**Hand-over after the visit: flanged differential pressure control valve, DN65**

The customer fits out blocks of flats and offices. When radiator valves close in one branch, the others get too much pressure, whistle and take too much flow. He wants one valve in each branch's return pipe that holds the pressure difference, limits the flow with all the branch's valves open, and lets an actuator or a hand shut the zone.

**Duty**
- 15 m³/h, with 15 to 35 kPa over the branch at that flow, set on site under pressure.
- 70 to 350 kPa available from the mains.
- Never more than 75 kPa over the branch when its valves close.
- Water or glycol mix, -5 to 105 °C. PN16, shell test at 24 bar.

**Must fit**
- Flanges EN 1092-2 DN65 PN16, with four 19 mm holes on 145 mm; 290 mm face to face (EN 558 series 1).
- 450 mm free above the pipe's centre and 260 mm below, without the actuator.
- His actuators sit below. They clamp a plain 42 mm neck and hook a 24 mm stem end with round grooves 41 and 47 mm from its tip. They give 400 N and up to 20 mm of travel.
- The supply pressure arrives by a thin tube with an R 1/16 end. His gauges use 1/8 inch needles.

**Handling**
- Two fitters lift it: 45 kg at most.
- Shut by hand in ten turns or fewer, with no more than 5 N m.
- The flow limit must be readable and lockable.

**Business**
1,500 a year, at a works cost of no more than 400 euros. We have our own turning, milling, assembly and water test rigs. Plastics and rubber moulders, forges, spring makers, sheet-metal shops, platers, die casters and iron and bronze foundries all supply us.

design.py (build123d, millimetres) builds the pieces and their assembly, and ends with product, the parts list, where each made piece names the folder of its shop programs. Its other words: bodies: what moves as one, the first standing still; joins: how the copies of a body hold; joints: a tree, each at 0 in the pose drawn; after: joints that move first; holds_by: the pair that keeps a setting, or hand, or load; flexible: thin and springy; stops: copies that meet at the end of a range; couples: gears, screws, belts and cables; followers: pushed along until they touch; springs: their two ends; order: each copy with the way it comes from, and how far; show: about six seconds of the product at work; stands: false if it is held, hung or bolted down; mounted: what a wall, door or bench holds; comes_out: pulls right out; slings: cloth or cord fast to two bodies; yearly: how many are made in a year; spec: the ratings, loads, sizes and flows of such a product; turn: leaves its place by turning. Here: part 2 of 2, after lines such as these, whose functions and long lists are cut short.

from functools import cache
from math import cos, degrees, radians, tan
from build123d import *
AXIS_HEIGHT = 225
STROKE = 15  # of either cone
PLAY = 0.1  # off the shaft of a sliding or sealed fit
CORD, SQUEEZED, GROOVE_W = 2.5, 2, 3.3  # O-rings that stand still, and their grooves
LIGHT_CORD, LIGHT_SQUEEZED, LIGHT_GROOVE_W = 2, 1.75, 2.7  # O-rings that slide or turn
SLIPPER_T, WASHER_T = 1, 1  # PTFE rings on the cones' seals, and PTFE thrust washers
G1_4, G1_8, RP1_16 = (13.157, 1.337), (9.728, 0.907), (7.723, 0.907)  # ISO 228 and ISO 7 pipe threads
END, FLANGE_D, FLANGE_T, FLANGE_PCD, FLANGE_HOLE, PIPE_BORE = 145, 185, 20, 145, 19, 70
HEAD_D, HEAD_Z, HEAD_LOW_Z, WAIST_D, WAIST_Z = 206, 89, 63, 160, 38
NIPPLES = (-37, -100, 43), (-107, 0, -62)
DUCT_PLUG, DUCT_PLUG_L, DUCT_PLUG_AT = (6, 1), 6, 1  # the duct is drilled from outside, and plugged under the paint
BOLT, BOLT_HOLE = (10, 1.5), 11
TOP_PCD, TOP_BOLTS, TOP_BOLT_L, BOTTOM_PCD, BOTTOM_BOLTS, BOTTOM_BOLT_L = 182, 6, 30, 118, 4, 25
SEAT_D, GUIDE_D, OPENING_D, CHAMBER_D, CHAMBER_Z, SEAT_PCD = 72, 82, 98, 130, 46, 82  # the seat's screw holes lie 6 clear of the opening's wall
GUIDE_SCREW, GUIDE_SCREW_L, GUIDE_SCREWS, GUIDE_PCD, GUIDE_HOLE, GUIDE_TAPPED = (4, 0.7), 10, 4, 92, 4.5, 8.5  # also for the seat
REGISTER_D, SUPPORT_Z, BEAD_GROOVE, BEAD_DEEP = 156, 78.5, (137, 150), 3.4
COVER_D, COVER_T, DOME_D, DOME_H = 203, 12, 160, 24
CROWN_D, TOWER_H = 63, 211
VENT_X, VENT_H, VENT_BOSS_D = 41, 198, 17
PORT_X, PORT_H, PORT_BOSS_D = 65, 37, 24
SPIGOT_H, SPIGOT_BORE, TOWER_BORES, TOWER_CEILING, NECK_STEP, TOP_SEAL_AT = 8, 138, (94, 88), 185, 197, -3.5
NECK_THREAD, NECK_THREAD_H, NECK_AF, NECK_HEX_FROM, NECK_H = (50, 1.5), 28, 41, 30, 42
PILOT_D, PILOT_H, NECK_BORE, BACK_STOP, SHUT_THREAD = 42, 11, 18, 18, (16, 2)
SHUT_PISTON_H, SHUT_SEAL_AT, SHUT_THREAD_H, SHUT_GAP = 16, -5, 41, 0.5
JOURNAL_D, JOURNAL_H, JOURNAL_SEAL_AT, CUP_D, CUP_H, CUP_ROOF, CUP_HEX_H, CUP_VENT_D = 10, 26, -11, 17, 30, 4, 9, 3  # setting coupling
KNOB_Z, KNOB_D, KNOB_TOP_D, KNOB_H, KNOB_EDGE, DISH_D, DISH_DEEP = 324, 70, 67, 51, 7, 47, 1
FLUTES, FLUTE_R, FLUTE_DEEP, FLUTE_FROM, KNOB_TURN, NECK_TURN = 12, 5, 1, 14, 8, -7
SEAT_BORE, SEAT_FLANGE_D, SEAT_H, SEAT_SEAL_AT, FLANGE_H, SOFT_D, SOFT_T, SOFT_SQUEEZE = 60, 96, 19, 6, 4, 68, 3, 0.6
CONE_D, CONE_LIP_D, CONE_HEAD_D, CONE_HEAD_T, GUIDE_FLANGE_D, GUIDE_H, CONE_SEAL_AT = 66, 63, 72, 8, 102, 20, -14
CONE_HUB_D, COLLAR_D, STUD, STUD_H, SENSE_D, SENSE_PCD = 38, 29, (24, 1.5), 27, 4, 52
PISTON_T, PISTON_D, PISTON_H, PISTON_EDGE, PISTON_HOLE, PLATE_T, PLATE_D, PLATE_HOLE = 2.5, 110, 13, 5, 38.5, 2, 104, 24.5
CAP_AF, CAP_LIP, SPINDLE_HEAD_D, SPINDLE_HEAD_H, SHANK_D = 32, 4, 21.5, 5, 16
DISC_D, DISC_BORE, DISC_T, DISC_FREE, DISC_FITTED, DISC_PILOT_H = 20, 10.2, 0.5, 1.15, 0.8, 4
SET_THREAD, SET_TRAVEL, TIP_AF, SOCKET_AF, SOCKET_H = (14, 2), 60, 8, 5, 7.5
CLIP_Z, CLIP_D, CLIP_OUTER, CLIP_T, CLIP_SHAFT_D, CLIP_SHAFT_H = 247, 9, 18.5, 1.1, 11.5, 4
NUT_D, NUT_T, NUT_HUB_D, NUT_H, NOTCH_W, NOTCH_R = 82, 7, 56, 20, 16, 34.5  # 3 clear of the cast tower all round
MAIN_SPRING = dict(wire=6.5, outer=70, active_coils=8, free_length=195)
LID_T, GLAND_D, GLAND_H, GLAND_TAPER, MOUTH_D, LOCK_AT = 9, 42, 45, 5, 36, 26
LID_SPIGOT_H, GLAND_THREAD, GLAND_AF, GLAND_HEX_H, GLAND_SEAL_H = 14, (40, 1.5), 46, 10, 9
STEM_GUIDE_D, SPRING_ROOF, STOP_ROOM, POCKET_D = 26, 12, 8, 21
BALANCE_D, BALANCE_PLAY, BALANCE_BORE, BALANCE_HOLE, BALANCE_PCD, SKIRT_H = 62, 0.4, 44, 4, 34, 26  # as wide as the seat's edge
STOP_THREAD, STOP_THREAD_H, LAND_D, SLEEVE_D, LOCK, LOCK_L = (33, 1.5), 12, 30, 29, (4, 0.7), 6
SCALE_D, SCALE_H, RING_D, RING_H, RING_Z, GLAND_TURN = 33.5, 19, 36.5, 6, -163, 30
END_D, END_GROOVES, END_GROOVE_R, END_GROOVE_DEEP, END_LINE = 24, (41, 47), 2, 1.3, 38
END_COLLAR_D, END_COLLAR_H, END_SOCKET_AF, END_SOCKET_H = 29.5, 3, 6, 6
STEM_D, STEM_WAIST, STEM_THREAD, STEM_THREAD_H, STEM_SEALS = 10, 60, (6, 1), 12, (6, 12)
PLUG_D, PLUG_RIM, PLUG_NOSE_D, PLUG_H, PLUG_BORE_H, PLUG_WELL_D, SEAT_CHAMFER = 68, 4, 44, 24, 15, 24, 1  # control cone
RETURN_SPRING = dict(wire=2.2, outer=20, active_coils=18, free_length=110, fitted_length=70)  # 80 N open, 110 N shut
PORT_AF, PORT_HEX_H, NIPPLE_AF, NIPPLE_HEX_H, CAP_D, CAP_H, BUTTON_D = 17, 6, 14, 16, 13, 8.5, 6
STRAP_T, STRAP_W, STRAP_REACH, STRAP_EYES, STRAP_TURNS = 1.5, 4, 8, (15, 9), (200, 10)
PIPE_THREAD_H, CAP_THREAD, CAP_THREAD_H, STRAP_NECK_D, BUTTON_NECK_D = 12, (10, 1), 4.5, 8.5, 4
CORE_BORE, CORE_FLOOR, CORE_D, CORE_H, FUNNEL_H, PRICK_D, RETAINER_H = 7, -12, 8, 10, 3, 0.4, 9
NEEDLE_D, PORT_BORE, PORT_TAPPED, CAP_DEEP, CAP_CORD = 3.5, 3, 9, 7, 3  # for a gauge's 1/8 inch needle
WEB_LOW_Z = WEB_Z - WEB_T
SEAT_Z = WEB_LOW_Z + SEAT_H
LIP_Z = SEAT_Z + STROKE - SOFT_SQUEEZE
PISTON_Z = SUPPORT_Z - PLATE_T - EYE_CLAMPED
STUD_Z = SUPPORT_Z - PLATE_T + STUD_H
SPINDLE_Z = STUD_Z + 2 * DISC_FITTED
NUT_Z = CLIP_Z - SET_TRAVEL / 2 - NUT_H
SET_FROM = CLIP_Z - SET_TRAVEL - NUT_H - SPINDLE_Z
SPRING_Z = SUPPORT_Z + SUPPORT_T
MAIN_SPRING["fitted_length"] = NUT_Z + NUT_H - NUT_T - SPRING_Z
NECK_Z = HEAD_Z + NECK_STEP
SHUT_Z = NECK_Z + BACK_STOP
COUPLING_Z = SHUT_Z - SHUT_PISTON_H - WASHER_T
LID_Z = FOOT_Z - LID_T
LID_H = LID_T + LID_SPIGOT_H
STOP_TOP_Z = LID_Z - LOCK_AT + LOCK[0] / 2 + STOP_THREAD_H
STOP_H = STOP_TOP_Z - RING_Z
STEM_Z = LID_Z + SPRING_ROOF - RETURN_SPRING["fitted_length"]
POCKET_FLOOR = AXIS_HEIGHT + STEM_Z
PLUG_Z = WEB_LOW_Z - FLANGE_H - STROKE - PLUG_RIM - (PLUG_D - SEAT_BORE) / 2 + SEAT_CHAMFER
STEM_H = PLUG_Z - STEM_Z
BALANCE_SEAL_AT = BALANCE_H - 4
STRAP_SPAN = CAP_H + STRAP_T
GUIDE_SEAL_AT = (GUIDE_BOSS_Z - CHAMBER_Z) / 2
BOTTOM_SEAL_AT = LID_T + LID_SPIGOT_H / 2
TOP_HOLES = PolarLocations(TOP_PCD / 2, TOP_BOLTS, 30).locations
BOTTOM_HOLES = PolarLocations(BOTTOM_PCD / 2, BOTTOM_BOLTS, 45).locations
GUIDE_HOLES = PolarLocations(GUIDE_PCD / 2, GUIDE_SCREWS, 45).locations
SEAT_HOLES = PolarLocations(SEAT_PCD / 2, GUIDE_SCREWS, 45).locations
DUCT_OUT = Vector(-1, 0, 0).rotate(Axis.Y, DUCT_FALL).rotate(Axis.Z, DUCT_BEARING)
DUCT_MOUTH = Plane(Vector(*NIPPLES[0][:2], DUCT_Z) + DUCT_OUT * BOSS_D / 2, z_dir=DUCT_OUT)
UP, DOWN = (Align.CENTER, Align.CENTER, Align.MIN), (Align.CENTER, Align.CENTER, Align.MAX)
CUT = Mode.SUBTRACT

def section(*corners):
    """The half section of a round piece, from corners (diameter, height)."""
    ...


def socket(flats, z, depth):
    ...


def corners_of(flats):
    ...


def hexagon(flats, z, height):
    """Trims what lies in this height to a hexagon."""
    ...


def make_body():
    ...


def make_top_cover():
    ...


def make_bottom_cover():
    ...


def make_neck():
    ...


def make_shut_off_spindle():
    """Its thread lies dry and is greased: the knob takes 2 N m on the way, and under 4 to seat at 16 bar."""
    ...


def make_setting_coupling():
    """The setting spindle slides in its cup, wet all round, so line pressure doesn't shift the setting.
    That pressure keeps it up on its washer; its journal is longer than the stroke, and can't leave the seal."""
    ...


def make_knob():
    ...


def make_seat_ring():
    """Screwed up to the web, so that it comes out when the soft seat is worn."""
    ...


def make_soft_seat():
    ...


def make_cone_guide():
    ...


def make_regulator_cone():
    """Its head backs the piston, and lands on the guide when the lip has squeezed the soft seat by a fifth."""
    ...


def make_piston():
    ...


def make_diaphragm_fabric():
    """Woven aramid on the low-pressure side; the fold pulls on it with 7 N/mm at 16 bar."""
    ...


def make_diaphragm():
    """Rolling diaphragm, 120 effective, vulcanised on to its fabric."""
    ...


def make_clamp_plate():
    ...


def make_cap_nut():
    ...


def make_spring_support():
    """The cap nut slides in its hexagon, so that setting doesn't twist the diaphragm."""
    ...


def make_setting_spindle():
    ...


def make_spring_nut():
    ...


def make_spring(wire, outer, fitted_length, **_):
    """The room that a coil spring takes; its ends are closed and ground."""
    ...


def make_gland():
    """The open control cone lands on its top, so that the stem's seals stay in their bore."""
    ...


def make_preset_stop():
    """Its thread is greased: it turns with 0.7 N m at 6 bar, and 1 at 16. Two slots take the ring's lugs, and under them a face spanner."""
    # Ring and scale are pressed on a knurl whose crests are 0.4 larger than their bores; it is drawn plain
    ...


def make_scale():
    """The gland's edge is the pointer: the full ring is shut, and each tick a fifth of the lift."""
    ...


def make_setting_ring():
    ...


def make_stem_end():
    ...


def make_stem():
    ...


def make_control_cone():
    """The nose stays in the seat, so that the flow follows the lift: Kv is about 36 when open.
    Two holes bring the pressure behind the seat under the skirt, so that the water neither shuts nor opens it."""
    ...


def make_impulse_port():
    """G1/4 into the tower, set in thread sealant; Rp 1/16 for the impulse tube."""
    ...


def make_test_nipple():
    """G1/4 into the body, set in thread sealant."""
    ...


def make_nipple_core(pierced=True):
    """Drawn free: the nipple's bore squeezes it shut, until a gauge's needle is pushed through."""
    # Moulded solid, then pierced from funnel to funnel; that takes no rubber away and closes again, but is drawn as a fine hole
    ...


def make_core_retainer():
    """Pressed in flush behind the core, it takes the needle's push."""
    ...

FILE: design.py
def make_nipple_cap():
    # Its knurl is drawn plain
    neck = -CAP_H - STRAP_T
    with BuildPart() as cap:
        revolve(section((0, neck - 1.2), (BUTTON_D, neck - 1.2, 0.6), (BUTTON_D, neck), (BUTTON_NECK_D, neck), (BUTTON_NECK_D, -CAP_H), (CAP_D, -CAP_H, 1),
                        (CAP_D, 0, 0.4), (CAP_THREAD[0], 0), (CAP_THREAD[0], -CAP_DEEP), (0, -CAP_DEEP)))
    return cap.part

def make_cap_strap():
    with BuildPart() as strap:
        with BuildSketch(Plane.XZ):
            with Locations((STRAP_REACH, -STRAP_SPAN / 2)):
                SlotCenterPoint((-STRAP_REACH, 0), (0, 0), STRAP_SPAN + STRAP_T)
                SlotCenterPoint((-STRAP_REACH, 0), (0, 0), STRAP_SPAN - STRAP_T, mode=CUT)
            Rectangle(4 * STRAP_REACH, 4 * STRAP_SPAN, align=(Align.MAX, Align.CENTER), mode=CUT)
        extrude(amount=STRAP_W / 2, both=True)
        for z, outer, inner in zip((0, -STRAP_SPAN), STRAP_EYES, (STRAP_NECK_D, BUTTON_NECK_D)):
            with Locations((0, 0, z)):
                Cylinder(outer / 2, STRAP_T)
                Cylinder(inner / 2 + PLAY, STRAP_T, mode=CUT)
    return strap.part


def make_o_ring(bore, cord=CORD):
    with BuildPart() as ring:
        Torus((bore + cord) / 2, cord / 2)
    return ring.part


def make_ring(bore, outer, height):
    with BuildPart() as ring:
        Cylinder(outer / 2, height, align=UP)
        Hole(bore / 2)
    return ring.part


def make_hexagon_head(flats, height, z=0):
    across = corners_of(flats) + 0.1
    with BuildPart() as head:
        revolve(section((0, z), (across, z), (across, z + height - 0.8), (flats - 0.5, z + height), (0, z + height)))
        hexagon(flats, z, height)
    return head.part


def make_bolt(length):
    with BuildPart() as bolt:
        add(make_hexagon_head(16, 6.4))
        Cylinder(BOLT[0] / 2, length, align=DOWN)
    return bolt.part


def make_nut():
    with BuildPart() as nut:
        add(make_hexagon_head(10, 5.2))
        Cylinder(4.5, 7, align=UP)
        Hole(STEM_THREAD[0] / 2)
    return nut.part


def make_vent_plug():
    with BuildPart() as plug:
        add(make_hexagon_head(11, 6.5, 2.5))
        Cylinder(7.5, 2.5, align=UP)
        Cylinder(G1_8[0] / 2, 8, align=DOWN)
    return plug.part


def make_set_screw(d, length):
    with BuildPart() as screw:
        revolve(section((0, -length), (d, -length, 0.5), (d, 0), (0, 0)))
        socket(d / 2, 0, -2)
    return screw.part


def make_guide_screw():
    with BuildPart() as screw:
        Cylinder(3.5, 4, align=UP)
        Cylinder(GUIDE_SCREW[0] / 2, GUIDE_SCREW_L, align=DOWN)
        socket(3, 4, -2)
    return screw.part


def make_clip():
    with BuildPart() as clip:
        Cylinder(CLIP_OUTER / 2, CLIP_T, align=UP)
        Hole(CLIP_D / 2)
        Box(CLIP_OUTER, CLIP_D - 1.4, 2 * CLIP_T, align=(Align.MIN, Align.CENTER, Align.CENTER), mode=CUT)
    return clip.part


def make_disc_spring():
    """Drawn free, and so into what it presses on."""
    with BuildPart() as disc:
        revolve(section((DISC_BORE, 0), (DISC_D, DISC_FREE - DISC_T), (DISC_D, DISC_FREE), (DISC_BORE, DISC_T)))
    return disc.part


def at(z, x=0, y=0, turn=0):
    return Location((x, y, AXIS_HEIGHT + z), (0, 0, turn))


def point(z, x=0, y=0):
    return [x, y, AXIS_HEIGHT + z]


def thread(size, start, end, male=True):
    ends = [[0, 0, p] if isinstance(p, (int, float)) else list(p) for p in (start, end)]
    return {"male": male, "d": size[0], "pitch": size[1], "from": ends[0], "to": ends[1]}


# Neck, gland, cap nut, stem end, cone nut, duct plug and inner screws are set in anaerobic thread locker, which is no piece
THREADS = {
    "Body": [thread(G1_4, (x, y, z), (x, y, z + PIPE_THREAD_H + 2.5), False) for x, y, z in NIPPLES],
    "Top cover": [thread(NECK_THREAD, NECK_STEP + 3, TOWER_H, False), thread(G1_4, (PORT_X, 0, PORT_H), (PORT_X - 18, 0, PORT_H), False)],
    "Bottom cover": [thread(GLAND_THREAD, GLAND_SEAL_H + 1, LID_H, False)],
    "Neck": [thread(NECK_THREAD, 0, NECK_THREAD_H), thread(SHUT_THREAD, BACK_STOP, NECK_H, False)],
    "Shut-off spindle": [thread(SHUT_THREAD, 5, SHUT_THREAD_H)],
    "Regulator cone": [thread(STUD, SUPPORT_Z - LIP_Z + 1, STUD_Z - LIP_Z)],
    "Cap nut": [thread(STUD, 0, STUD_H - PLATE_T, False)],
    "Setting spindle": [thread(SET_THREAD, SET_FROM + 4, CLIP_Z - SPINDLE_Z - 2)],
    "Spring nut": [thread(SET_THREAD, 0, NUT_H, False)],
    "Gland": [thread(GLAND_THREAD, GLAND_SEAL_H + 3, LID_H), thread(STOP_THREAD, 4 - LOCK_AT, STOP_ROOM - 4, False)],
    "Preset stop": [thread(STOP_THREAD, STOP_H - STOP_THREAD_H, STOP_H)],
    "Stem end": [thread(STEM_THREAD, POCKET_FLOOR - STEM_THREAD_H - 2, POCKET_FLOOR, False)],
    "Stem": [thread(STEM_THREAD, -STEM_THREAD_H, -2), thread(STEM_THREAD, STEM_H + PLUG_BORE_H - 1, STEM_H + PLUG_BORE_H + STEM_THREAD_H - 1)],
    "Impulse port": [thread(G1_4, -PIPE_THREAD_H, -2.5), thread(RP1_16, PORT_HEX_H - PORT_TAPPED + 1.5, PORT_HEX_H, False)],
    "Test nipple": [thread(G1_4, 2.5, PIPE_THREAD_H), thread(CAP_THREAD, -NIPPLE_HEX_H - STRAP_T - CAP_THREAD_H, -NIPPLE_HEX_H - STRAP_T)],
    "Nipple cap": [thread(CAP_THREAD, -CAP_THREAD_H - 1, 0, False)],
}

# Bought rings. O-rings: bore, cord; PTFE rings: bore, outside, height
O_RINGS = {
    **{name: (bore - 2 * SQUEEZED, CORD) for name, bore in (("Top cover seal", REGISTER_D), ("Bottom cover seal", OPENING_D), ("Seat seal", SEAT_D),
                                                            ("Guide seal", GUIDE_D), ("Neck seal", PILOT_D), ("Gland seal", GLAND_D))},
    **{name: (bore - 2 * LIGHT_SQUEEZED, LIGHT_CORD) for name, bore in (("Shut-off seal", NECK_BORE), ("Stem seal", STEM_D), ("Balance seal", BALANCE_D - 2 * SLIPPER_T))},
    "Cone seal": (CONE_D + 2 * SLIPPER_T, LIGHT_CORD),
    "Spindle seal": (JOURNAL_D, LIGHT_CORD),
    "Cap seal": (CAP_THREAD[0] - CAP_THREAD[1] - 2 * CAP_CORD, CAP_CORD),
}
SLIPPER_W = LIGHT_GROOVE_W - PLAY

SLIPPERS = {"Cone slipper": (CONE_D - PLAY, CONE_D + 2 * SLIPPER_T, SLIPPER_W), "Balance slipper": (BALANCE_D - 2 * SLIPPER_T, BALANCE_D, SLIPPER_W)}
WASHERS = {"Shut-off washer": (JOURNAL_D + 0.2, CUP_D, WASHER_T), "Setting washer": (SHANK_D + 0.2, SPINDLE_HEAD_D, WASHER_T),
           "Preset washer": (END_D + 0.2, END_COLLAR_D, WASHER_T)}

if __name__ == "__main__":
    top_bolt, bottom_bolt, guide_screw = make_bolt(TOP_BOLT_L), make_bolt(BOTTOM_BOLT_L), make_guide_screw()
    nipple, core, cap, strap = make_test_nipple(), make_nipple_core(), make_nipple_cap(), make_cap_strap()
    retainer, disc = make_core_retainer(), make_disc_spring()
    seal = {name: make_o_ring(*sizes) for name, sizes in O_RINGS.items()}
    ring = {name: make_ring(*sizes) for name, sizes in (SLIPPERS | WASHERS).items()}
    nipples = [at(z, x, y, turn) for (x, y, z), turn in zip(NIPPLES, STRAP_TURNS)]
    gland_place, upside_down = at(LID_Z, turn=GLAND_TURN), Rotation(180, 0, 0)

    assembly = Compound(children=[
        at(0) * make_body(),  # Body-1
        at(0) * DUCT_MOUTH.offset(-DUCT_PLUG_AT).location * make_set_screw(DUCT_PLUG[0], DUCT_PLUG_L),  # Duct plug-1
        at(HEAD_Z) * make_top_cover(),  # Top cover-1
        *[at(HEAD_Z + COVER_T) * hole * top_bolt for hole in TOP_HOLES],  # Top bolt
        at(LID_Z) * make_bottom_cover(),  # Bottom cover-1
        *[at(LID_Z) * hole * upside_down * bottom_bolt for hole in BOTTOM_HOLES],  # Bottom bolt
        at(NECK_Z, turn=NECK_TURN) * make_neck(),  # Neck-1
        at(SHUT_Z, turn=KNOB_TURN) * make_shut_off_spindle(),  # Shut-off spindle-1
        at(COUPLING_Z) * ring["Shut-off washer"],  # Shut-off washer-1
        at(COUPLING_Z) * make_setting_coupling(),  # Setting coupling-1
        at(KNOB_Z, turn=KNOB_TURN) * make_knob(),  # Knob-1
        at(HEAD_Z + VENT_H, VENT_X) * make_vent_plug(),  # Vent plug-1
        at(HEAD_Z + PORT_H, PORT_X) * Rotation(0, 90, 0) * make_impulse_port(),  # Impulse port-1
        at(WEB_LOW_Z) * make_seat_ring(),  # Seat ring-1
        *[at(WEB_LOW_Z - FLANGE_H) * hole * upside_down * guide_screw for hole in SEAT_HOLES],  # Seat screw
        at(SEAT_Z - SOFT_T) * make_soft_seat(),  # Soft seat-1
        at(CHAMBER_Z) * make_cone_guide(),  # Cone guide-1
        *[at(CHAMBER_Z + FLANGE_H) * hole * guide_screw for hole in GUIDE_HOLES],  # Guide screw
        at(LIP_Z) * make_regulator_cone(),  # Regulator cone-1
        at(PISTON_Z) * make_piston(),  # Piston-1
        at(PISTON_Z) * make_diaphragm(),  # Diaphragm-1
        at(PISTON_Z) * make_diaphragm_fabric(),  # Diaphragm fabric-1
        at(SUPPORT_Z - PLATE_T) * make_clamp_plate(),  # Clamp plate-1
        *[at(STUD_Z + DISC_FITTED) * way * disc for way in (Rotation(0, 0, 0), upside_down)],  # Disc spring
        at(SUPPORT_Z) * make_cap_nut(),  # Cap nut-1
        at(SUPPORT_Z) * make_spring_support(),  # Spring support-1
        at(SPINDLE_Z) * make_setting_spindle(),  # Setting spindle-1
        at(SPINDLE_Z + SPINDLE_HEAD_H) * ring["Setting washer"],  # Setting washer-1
        at(SPRING_Z) * make_spring(**MAIN_SPRING),  # Main spring-1
        at(NUT_Z) * make_spring_nut(),  # Spring nut-1
        at(CLIP_Z) * make_clip(),  # Clip-1
        gland_place * make_gland(),  # Gland-1
        gland_place * Location((0, -LAND_D / 2 - LOCK_L, -LOCK_AT), (90, 0, 0)) * make_set_screw(LOCK[0], LOCK_L),  # Lock screw-1
        at(RING_Z) * make_preset_stop(),  # Preset stop-1
        at(STOP_TOP_Z) * ring["Preset washer"],  # Preset washer-1
        at(RING_Z + RING_H, turn=GLAND_TURN) * make_scale(),  # Scale-1
        at(RING_Z) * make_setting_ring(),  # Setting ring-1
        at(-AXIS_HEIGHT) * make_stem_end(),  # Stem end-1
        at(STEM_Z) * make_stem(),  # Stem-1
        at(STEM_Z) * make_spring(**RETURN_SPRING),  # Return spring-1
        at(PLUG_Z) * make_control_cone(),  # Control cone-1
        at(PLUG_Z + PLUG_BORE_H) * make_nut(),  # Cone nut-1
        *[place * nipple for place in nipples],  # Test nipple
        *[place * Pos(0, 0, CORE_FLOOR) * core for place in nipples],  # Nipple core
        *[place * Pos(0, 0, PIPE_THREAD_H) * retainer for place in nipples],  # Core retainer
        *[place * Pos(0, 0, -NIPPLE_HEX_H - STRAP_T) * cap for place in nipples],  # Nipple cap
        *[place * Pos(0, 0, -NIPPLE_HEX_H - STRAP_T / 2) * strap for place in nipples],  # Cap strap
        *[place * Pos(0, 0, -NIPPLE_HEX_H - STRAP_T - (CAP_THREAD_H + CAP_DEEP) / 2) * seal["Cap seal"] for place in nipples],  # Cap seal
        at(HEAD_Z + TOP_SEAL_AT) * seal["Top cover seal"],  # Top cover seal-1
        at(LID_Z + BOTTOM_SEAL_AT) * seal["Bottom cover seal"],  # Bottom cover seal-1
        at(WEB_LOW_Z + SEAT_SEAL_AT) * seal["Seat seal"],  # Seat seal-1
        at(CHAMBER_Z + GUIDE_SEAL_AT) * seal["Guide seal"],  # Guide seal-1
        at(CHAMBER_Z + CONE_SEAL_AT) * seal["Cone seal"],  # Cone seal-1
        at(CHAMBER_Z + CONE_SEAL_AT - SLIPPER_W / 2) * ring["Cone slipper"],  # Cone slipper-1
        at(LID_Z + BALANCE_SEAL_AT) * seal["Balance seal"],  # Balance seal-1
        at(LID_Z + BALANCE_SEAL_AT - SLIPPER_W / 2) * ring["Balance slipper"],  # Balance slipper-1
        at(NECK_Z - PILOT_H / 2) * seal["Neck seal"],  # Neck seal-1
        at(SHUT_Z + SHUT_SEAL_AT) * seal["Shut-off seal"],  # Shut-off seal-1
        at(SHUT_Z + JOURNAL_SEAL_AT) * seal["Spindle seal"],  # Spindle seal-1
        at(LID_Z + GLAND_SEAL_H / 2) * seal["Gland seal"],  # Gland seal-1
        *[at(LID_Z + SPRING_ROOF + z) * seal["Stem seal"] for z in STEM_SEALS],  # Stem seal
    ])


def made(name, material, finish):
    return name, {"folder": name.lower().replace(" ", "_").replace("-", "_"), "material": material, "finish": finish, "threads": THREADS.get(name, [])}


def bought(name, kind, sizes, material, finish, **words):
    return name, {"bought": kind + " " + "x".join(f"{size:g}" for size in sizes), "material": material, "finish": finish, **words}


def put(copies, way=None, travel=0):
    return {"put": copies.split(", ")} | ({"from": way, "travel": travel} if travel else {})


def group(name, *steps):
    return {"group": name, "steps": steps}


def numbered(name, count):
    return ", ".join(f"{name}-{k + 1}" for k in range(count))


PAINT, ABOVE, BELOW, CENTRE = "#3b3e44 paint", [0, 0, 1], [0, 0, -1], point(0)
SHUT_TURN = (STROKE + SHUT_GAP) / SHUT_THREAD[1] * 360
SET_TURN = SET_TRAVEL / 2 / SET_THREAD[1] * 360
PRESET_TURN = STROKE / STOP_THREAD[1] * 360
LOCK_TURN, LOCK_OUT, LOCK_WAY = 90, LOCK_L / LOCK[1] * 360, list(Vector(0, -1, 0).rotate(Axis.Z, GLAND_TURN))

# The setting key, the impulse tube to the supply pipe and the actuator for the stem end come loose, and are left out
product = {
    "name": "Differential pressure control valve with flow limiter, DN65 PN16",
    "yearly": 1500,
    "pieces": dict([
        *[made(name, "cast iron", PAINT) for name in ("Body", "Top cover", "Bottom cover")],  # raised faces and fits are masked and stay bare
        *[made(name, "brass C360", "brass") for name in ("Neck", "Shut-off spindle", "Impulse port", "Seat ring", "Cone guide", "Cap nut", "Spring nut",
                                                         "Gland", "Preset stop", "Stem end", "Control cone", "Test nipple", "Nipple cap", "Core retainer", "Setting coupling")],
        *[made(name, "stainless steel 303", "stainless steel") for name in ("Regulator cone", "Setting spindle", "Stem")],
        *[made(name, "stainless steel 304", "stainless steel") for name in ("Piston", "Clamp plate", "Spring support", "Main spring", "Return spring")],
        *[made(name, "rubber EPDM", "black rubber") for name in ("Soft seat", "Diaphragm", "Nipple core")],
        *[made(name, "PA6", "black plastic") for name in ("Scale", "Setting ring")],
        made("Diaphragm fabric", "fabric", "#c8b060 fabric"),
        made("Knob", "PA6", "#1e8fe0 plastic"),
        made("Cap strap", "TPE", "#1e8fe0 plastic"),  # a TPV grade for 125 C
        ("Top bolt", {"bought": f"ISO4017 M10x{TOP_BOLT_L}", "finish": "#b9a050 zinc"}),
        ("Bottom bolt", {"bought": f"ISO4017 M10x{BOTTOM_BOLT_L}", "finish": "#b9a050 zinc"}),
        ("Cone nut", {"bought": f"ISO10511 M{STEM_THREAD[0]}", "material": "stainless steel 304", "finish": "stainless steel"}),
        ("Lock screw", {"bought": f"ISO4026 M4x{LOCK_L}", "finish": "blackened steel"}),
        ("Clip", {"bought": f"DIN6799 {CLIP_D}", "material": "stainless spring steel 301", "finish": "stainless steel"}),
        *[(name, {"bought": f"ISO4762 M4x{GUIDE_SCREW_L}", "material": "stainless steel 304", "finish": "stainless steel"}) for name in ("Guide screw", "Seat screw")],
        ("Duct plug", {"bought": f"ISO4026 M6x{DUCT_PLUG_L}", "material": "stainless steel 304", "finish": PAINT}),
        ("Disc spring", {"bought": f"disc spring DIN 2093 C{DISC_D}", "material": "stainless spring steel 301", "finish": "stainless steel", "grams": 1, "flexible": True}),
        ("Vent plug", {"bought": "hexagon screw plug G1/8 with captive EPDM seal", "material": "stainless steel 304", "finish": "stainless steel", "grams": 12,
                       "threads": [thread(G1_8, 0, -8)]}),
        *[bought(name, "ORING", sizes, "rubber EPDM", "black rubber") for name, sizes in O_RINGS.items()],
        *[bought(name, "PTFE slipper ring", sizes, "PTFE", "white plastic", flexible=True) for name, sizes in SLIPPERS.items()],
        *[bought(name, "carbon-filled PTFE thrust washer", sizes, "PTFE", "black plastic") for name, sizes in WASHERS.items()],
    ]),
    "bodies": {
        "frame": ["Body-1"],
        "knob": ["Knob-1", "Shut-off spindle-1", "Shut-off seal-1", "Spindle seal-1", "Shut-off washer-1"],
        "coupling": ["Setting coupling-1"],
        "regulator": ["Regulator cone-1", "Piston-1", "Clamp plate-1", "Cap nut-1", "Disc spring-1", "Disc spring-2", "Setting washer-1"],
        "spindle": ["Setting spindle-1", "Clip-1"],
        "nut": ["Spring nut-1"],
        "preset": ["Preset stop-1", "Scale-1", "Setting ring-1", "Preset washer-1"],
        "lock": ["Lock screw-1"],
        "stem": ["Stem-1", "Stem end-1", "Control cone-1", "Cone nut-1", "Stem seal-1", "Stem seal-2"],
    },
    "joins": [["Diaphragm-1", "Diaphragm fabric-1", "overmould"], ["Soft seat-1", "Seat ring-1", "overmould"],
              ["Knob-1", "Shut-off spindle-1", "snap"], ["Scale-1", "Preset stop-1", "press"], ["Setting ring-1", "Preset stop-1", "press"],
              *[[f"{name}-{k}", f"Test nipple-{k}", "press"] for name in ("Nipple core", "Core retainer") for k in (1, 2)]],
    "joints": [
        {"name": "shut-off", "type": "screw", "on": "frame", "moves": "knob", "at": CENTRE, "axis": BELOW, "pitch": SHUT_THREAD[1], "range": [0, SHUT_TURN]},
        {"name": "regulator", "type": "slide", "on": "frame", "moves": "regulator", "at": point(CHAMBER_Z), "axis": BELOW, "range": [0, STROKE], "holds_by": "load"},
        {"name": "setting", "type": "hinge", "on": "regulator", "moves": "spindle", "at": point(SPINDLE_Z), "axis": ABOVE, "range": [-SET_TURN, SET_TURN],
         "holds_by": ["Disc spring-1", "Setting spindle-1"]},
        {"name": "coupling", "type": "turn-slide", "on": "frame", "moves": "coupling", "at": point(SHUT_Z + JOURNAL_SEAL_AT), "axis": ABOVE,
         "range": {"slide": [-STROKE - SHUT_GAP, 0], "turn": [-SET_TURN, SET_TURN]}, "holds_by": "load"},
        {"name": "spring nut", "type": "slide", "on": "regulator", "moves": "nut", "at": point(NUT_Z), "axis": BELOW, "range": [-SET_TRAVEL / 2, SET_TRAVEL / 2]},
        {"name": "lock", "type": "screw", "on": "frame", "moves": "lock", "at": point(LID_Z - LOCK_AT), "axis": LOCK_WAY, "pitch": LOCK[1], "range": [0, LOCK_OUT],
         "comes_out": True},
        {"name": "preset", "type": "screw", "on": "frame", "moves": "preset", "at": CENTRE, "axis": ABOVE, "pitch": STOP_THREAD[1], "range": [0, PRESET_TURN],
         "holds_by": ["Lock screw-1", "Preset stop-1"], "after": {"lock": LOCK_TURN}},
        {"name": "control", "type": "slide", "on": "frame", "moves": "stem", "at": point(LID_Z + SPRING_ROOF), "axis": ABOVE, "range": [0, STROKE]},
    ],
    "stops": [{"joint": "shut-off", "at": 0, "between": ["Shut-off spindle-1", "Neck-1"]},
              {"joint": "regulator", "at": 0, "between": ["Clamp plate-1", "Spring support-1"]},
              {"joint": "regulator", "at": STROKE, "between": ["Regulator cone-1", "Cone guide-1"]},
              {"joint": "spring nut", "at": -SET_TRAVEL / 2, "between": ["Spring nut-1", "Clip-1"]},
              {"joint": "spring nut", "at": SET_TRAVEL / 2, "between": ["Spring nut-1", "Setting spindle-1"]},
              {"joint": "preset", "at": 0, "between": ["Preset stop-1", "Lock screw-1"]},
              {"joint": "control", "at": 0, "between": ["Control cone-1", "Gland-1"]},
              {"joint": "control", "at": STROKE, "between": ["Control cone-1", "Seat ring-1"]}],
    "couples": [{"follows": "spring nut", "drive": "setting", "ratio": SET_THREAD[1] / 360, "between": ["Spring nut-1", "Setting spindle-1"]},
                {"follows": "coupling.turn", "drive": "setting", "ratio": 1, "between": ["Setting coupling-1", "Setting spindle-1"]}],
    "followers": [{"joint": "coupling.slide", "between": ["Setting coupling-1", "Shut-off washer-1"], "toward": 1},
                  {"joint": "regulator", "between": ["Setting spindle-1", "Setting coupling-1"], "toward": -1},
                  {"joint": "control", "between": ["Stem end-1", "Preset washer-1"], "toward": -1}],
    "slings": [[copy, "frame", "regulator"] for copy in ("Diaphragm-1", "Diaphragm fabric-1")],
    "springs": [{"copy": "Main spring-1", "from": ["frame", point(SPRING_Z)], "to": ["nut", point(SPRING_Z + MAIN_SPRING["fitted_length"])]},
                {"copy": "Return spring-1", "from": ["stem", point(STEM_Z)], "to": ["frame", point(LID_Z + SPRING_ROOF)]}],

    # Threaded pieces are screwed along these ways, rings and straps are stretched, and springs are held short in a fixture
    "order": [
        put("Body-1"), put("Duct plug-1", list(DUCT_OUT), 12),
        group("seat", put("Seat ring-1"), put("Soft seat-1", ABOVE, 10), put("Seat seal-1", ABOVE, 20)), put("@seat", BELOW, 110),
        put(numbered("Seat screw", GUIDE_SCREWS), BELOW, 85),
        group("guide", put("Cone guide-1"), put("Guide seal-1", BELOW, 25), put("Cone seal-1", BELOW, 20), put("Cone slipper-1", BELOW, 20)), put("@guide", ABOVE, 80),
        put(numbered("Guide screw", GUIDE_SCREWS), ABOVE, 55),
        group("control valve",
              put("Bottom cover-1"), put("Bottom cover seal-1", ABOVE, 45), put("Balance seal-1", ABOVE, 10), put("Balance slipper-1", ABOVE, 10),
              group("gland", put("Gland-1"), put("Gland seal-1", ABOVE, 55)), put("@gland", BELOW, 70),
              group("stem", put("Stem-1"), put(numbered("Stem seal", 2), ABOVE, 80), put("Control cone-1", ABOVE, 60), put("Cone nut-1", ABOVE, 20)),
              put("@stem", ABOVE, 135), put("Return spring-1", BELOW, 100), put("Stem end-1", BELOW, 80), put("Preset washer-1", BELOW, 130),
              group("preset", put("Preset stop-1"), put("Scale-1", BELOW, 35), put("Setting ring-1", BELOW, 15)), put("@preset", BELOW, 130),
              put("Lock screw-1", LOCK_WAY, 15)),
        put("@control valve", BELOW, 90), put(numbered("Bottom bolt", BOTTOM_BOLTS), BELOW, 35),
        group("regulator",
              put("Regulator cone-1"), put("Piston-1", ABOVE, 55),
              group("diaphragm", put("Diaphragm fabric-1"), put("Diaphragm-1", ABOVE, 25)), put("@diaphragm", ABOVE, 55),
              put("Clamp plate-1", ABOVE, 35), put("Disc spring-2", ABOVE, 10), put("Disc spring-1", ABOVE, 10), put("Setting spindle-1", ABOVE, 20),
              put("Setting washer-1", ABOVE, 200), put("Cap nut-1", ABOVE, 220), put("Spring support-1", ABOVE, 220), put("Main spring-1", ABOVE, 220),
              put("Spring nut-1", ABOVE, 100), put("Clip-1", [-1, 0, 0], 20)),
        put("@regulator", ABOVE, 90),
        group("tower", put("Top cover-1"), put("Top cover seal-1", BELOW, 15)), put("@tower", ABOVE, 220),
        put(numbered("Top bolt", TOP_BOLTS), ABOVE, 40),
        group("shut-off", put("Shut-off spindle-1"), put("Shut-off seal-1", BELOW, 20), put("Spindle seal-1", BELOW, 15), put("Neck-1", ABOVE, 110),
              put("Neck seal-1", BELOW, 20), group("coupling", put("Setting coupling-1"), put("Shut-off washer-1", ABOVE, 30)), put("@coupling", BELOW, 45)),
        put("@shut-off", ABOVE, 50), put("Vent plug-1", ABOVE, 20), put("Impulse port-1", [1, 0, 0], 20),
        *[step for k in (1, 2) for step in (
            group(f"nipple {k}", put(f"Test nipple-{k}"), put(f"Nipple core-{k}", ABOVE, 30), put(f"Core retainer-{k}", ABOVE, 15), put(f"Cap strap-{k}", BELOW, 20),
                  group(f"cap {k}", put(f"Nipple cap-{k}"), put(f"Cap seal-{k}", ABOVE, 10)), put(f"@cap {k}", BELOW, 15)),
            put(f"@nipple {k}", BELOW, 20))],
        put("Knob-1", ABOVE, 55),
    ],
    "show": [{"move": {"shut-off": SHUT_TURN}, "seconds": 1.8}, {"move": {"shut-off": 0}, "seconds": 1.4}, {"move": {"lock": LOCK_TURN}, "seconds": 0.3},
             {"move": {"preset": PRESET_TURN * 0.6}, "seconds": 1.4}, {"move": {"preset": 0}, "seconds": 1.1}, {"move": {"lock": 0}, "seconds": 0.3}],
    "stands": False,
    "mounted": ["Body-1"],
    "spec": {
        "size": [2 * END, None, AXIS_HEIGHT + KNOB_Z + KNOB_H],
        "mates": [["Body-1", f"PCD {FLANGE_PCD}"]],
        "loads": [{"in": "Body-1", "bar": 16}, {"in": "Top cover-1", "bar": 16}, {"joint": "shut-off", "newton_metres": 5},
                  {"joint": "setting", "newton_metres": 6}, {"joint": "control", "newtons": 400}],
        "work": [{"drive": "shut-off", "by": "hand", "out": "regulator", "travel": STROKE, "newtons": 1400}],
        # The narrowest place is no bore but the ring gap round the control cone, 6.7 wide and 1,150 mm2
        "flows": [{"of": "water", "bar": 16, "in": point(0, 5 - END), "out": point(0, END - 5), "open": {"shut-off": 0}, "shut": {"shut-off": SHUT_TURN}, "bore": 6},
                  {"of": "water", "bar": 16, "in": point(0, 5 - END), "out": point(0, END - 5), "open": {"preset": 0}, "shut": {"lock": LOCK_TURN, "preset": PRESET_TURN}, "bore": 6}],
    },
}
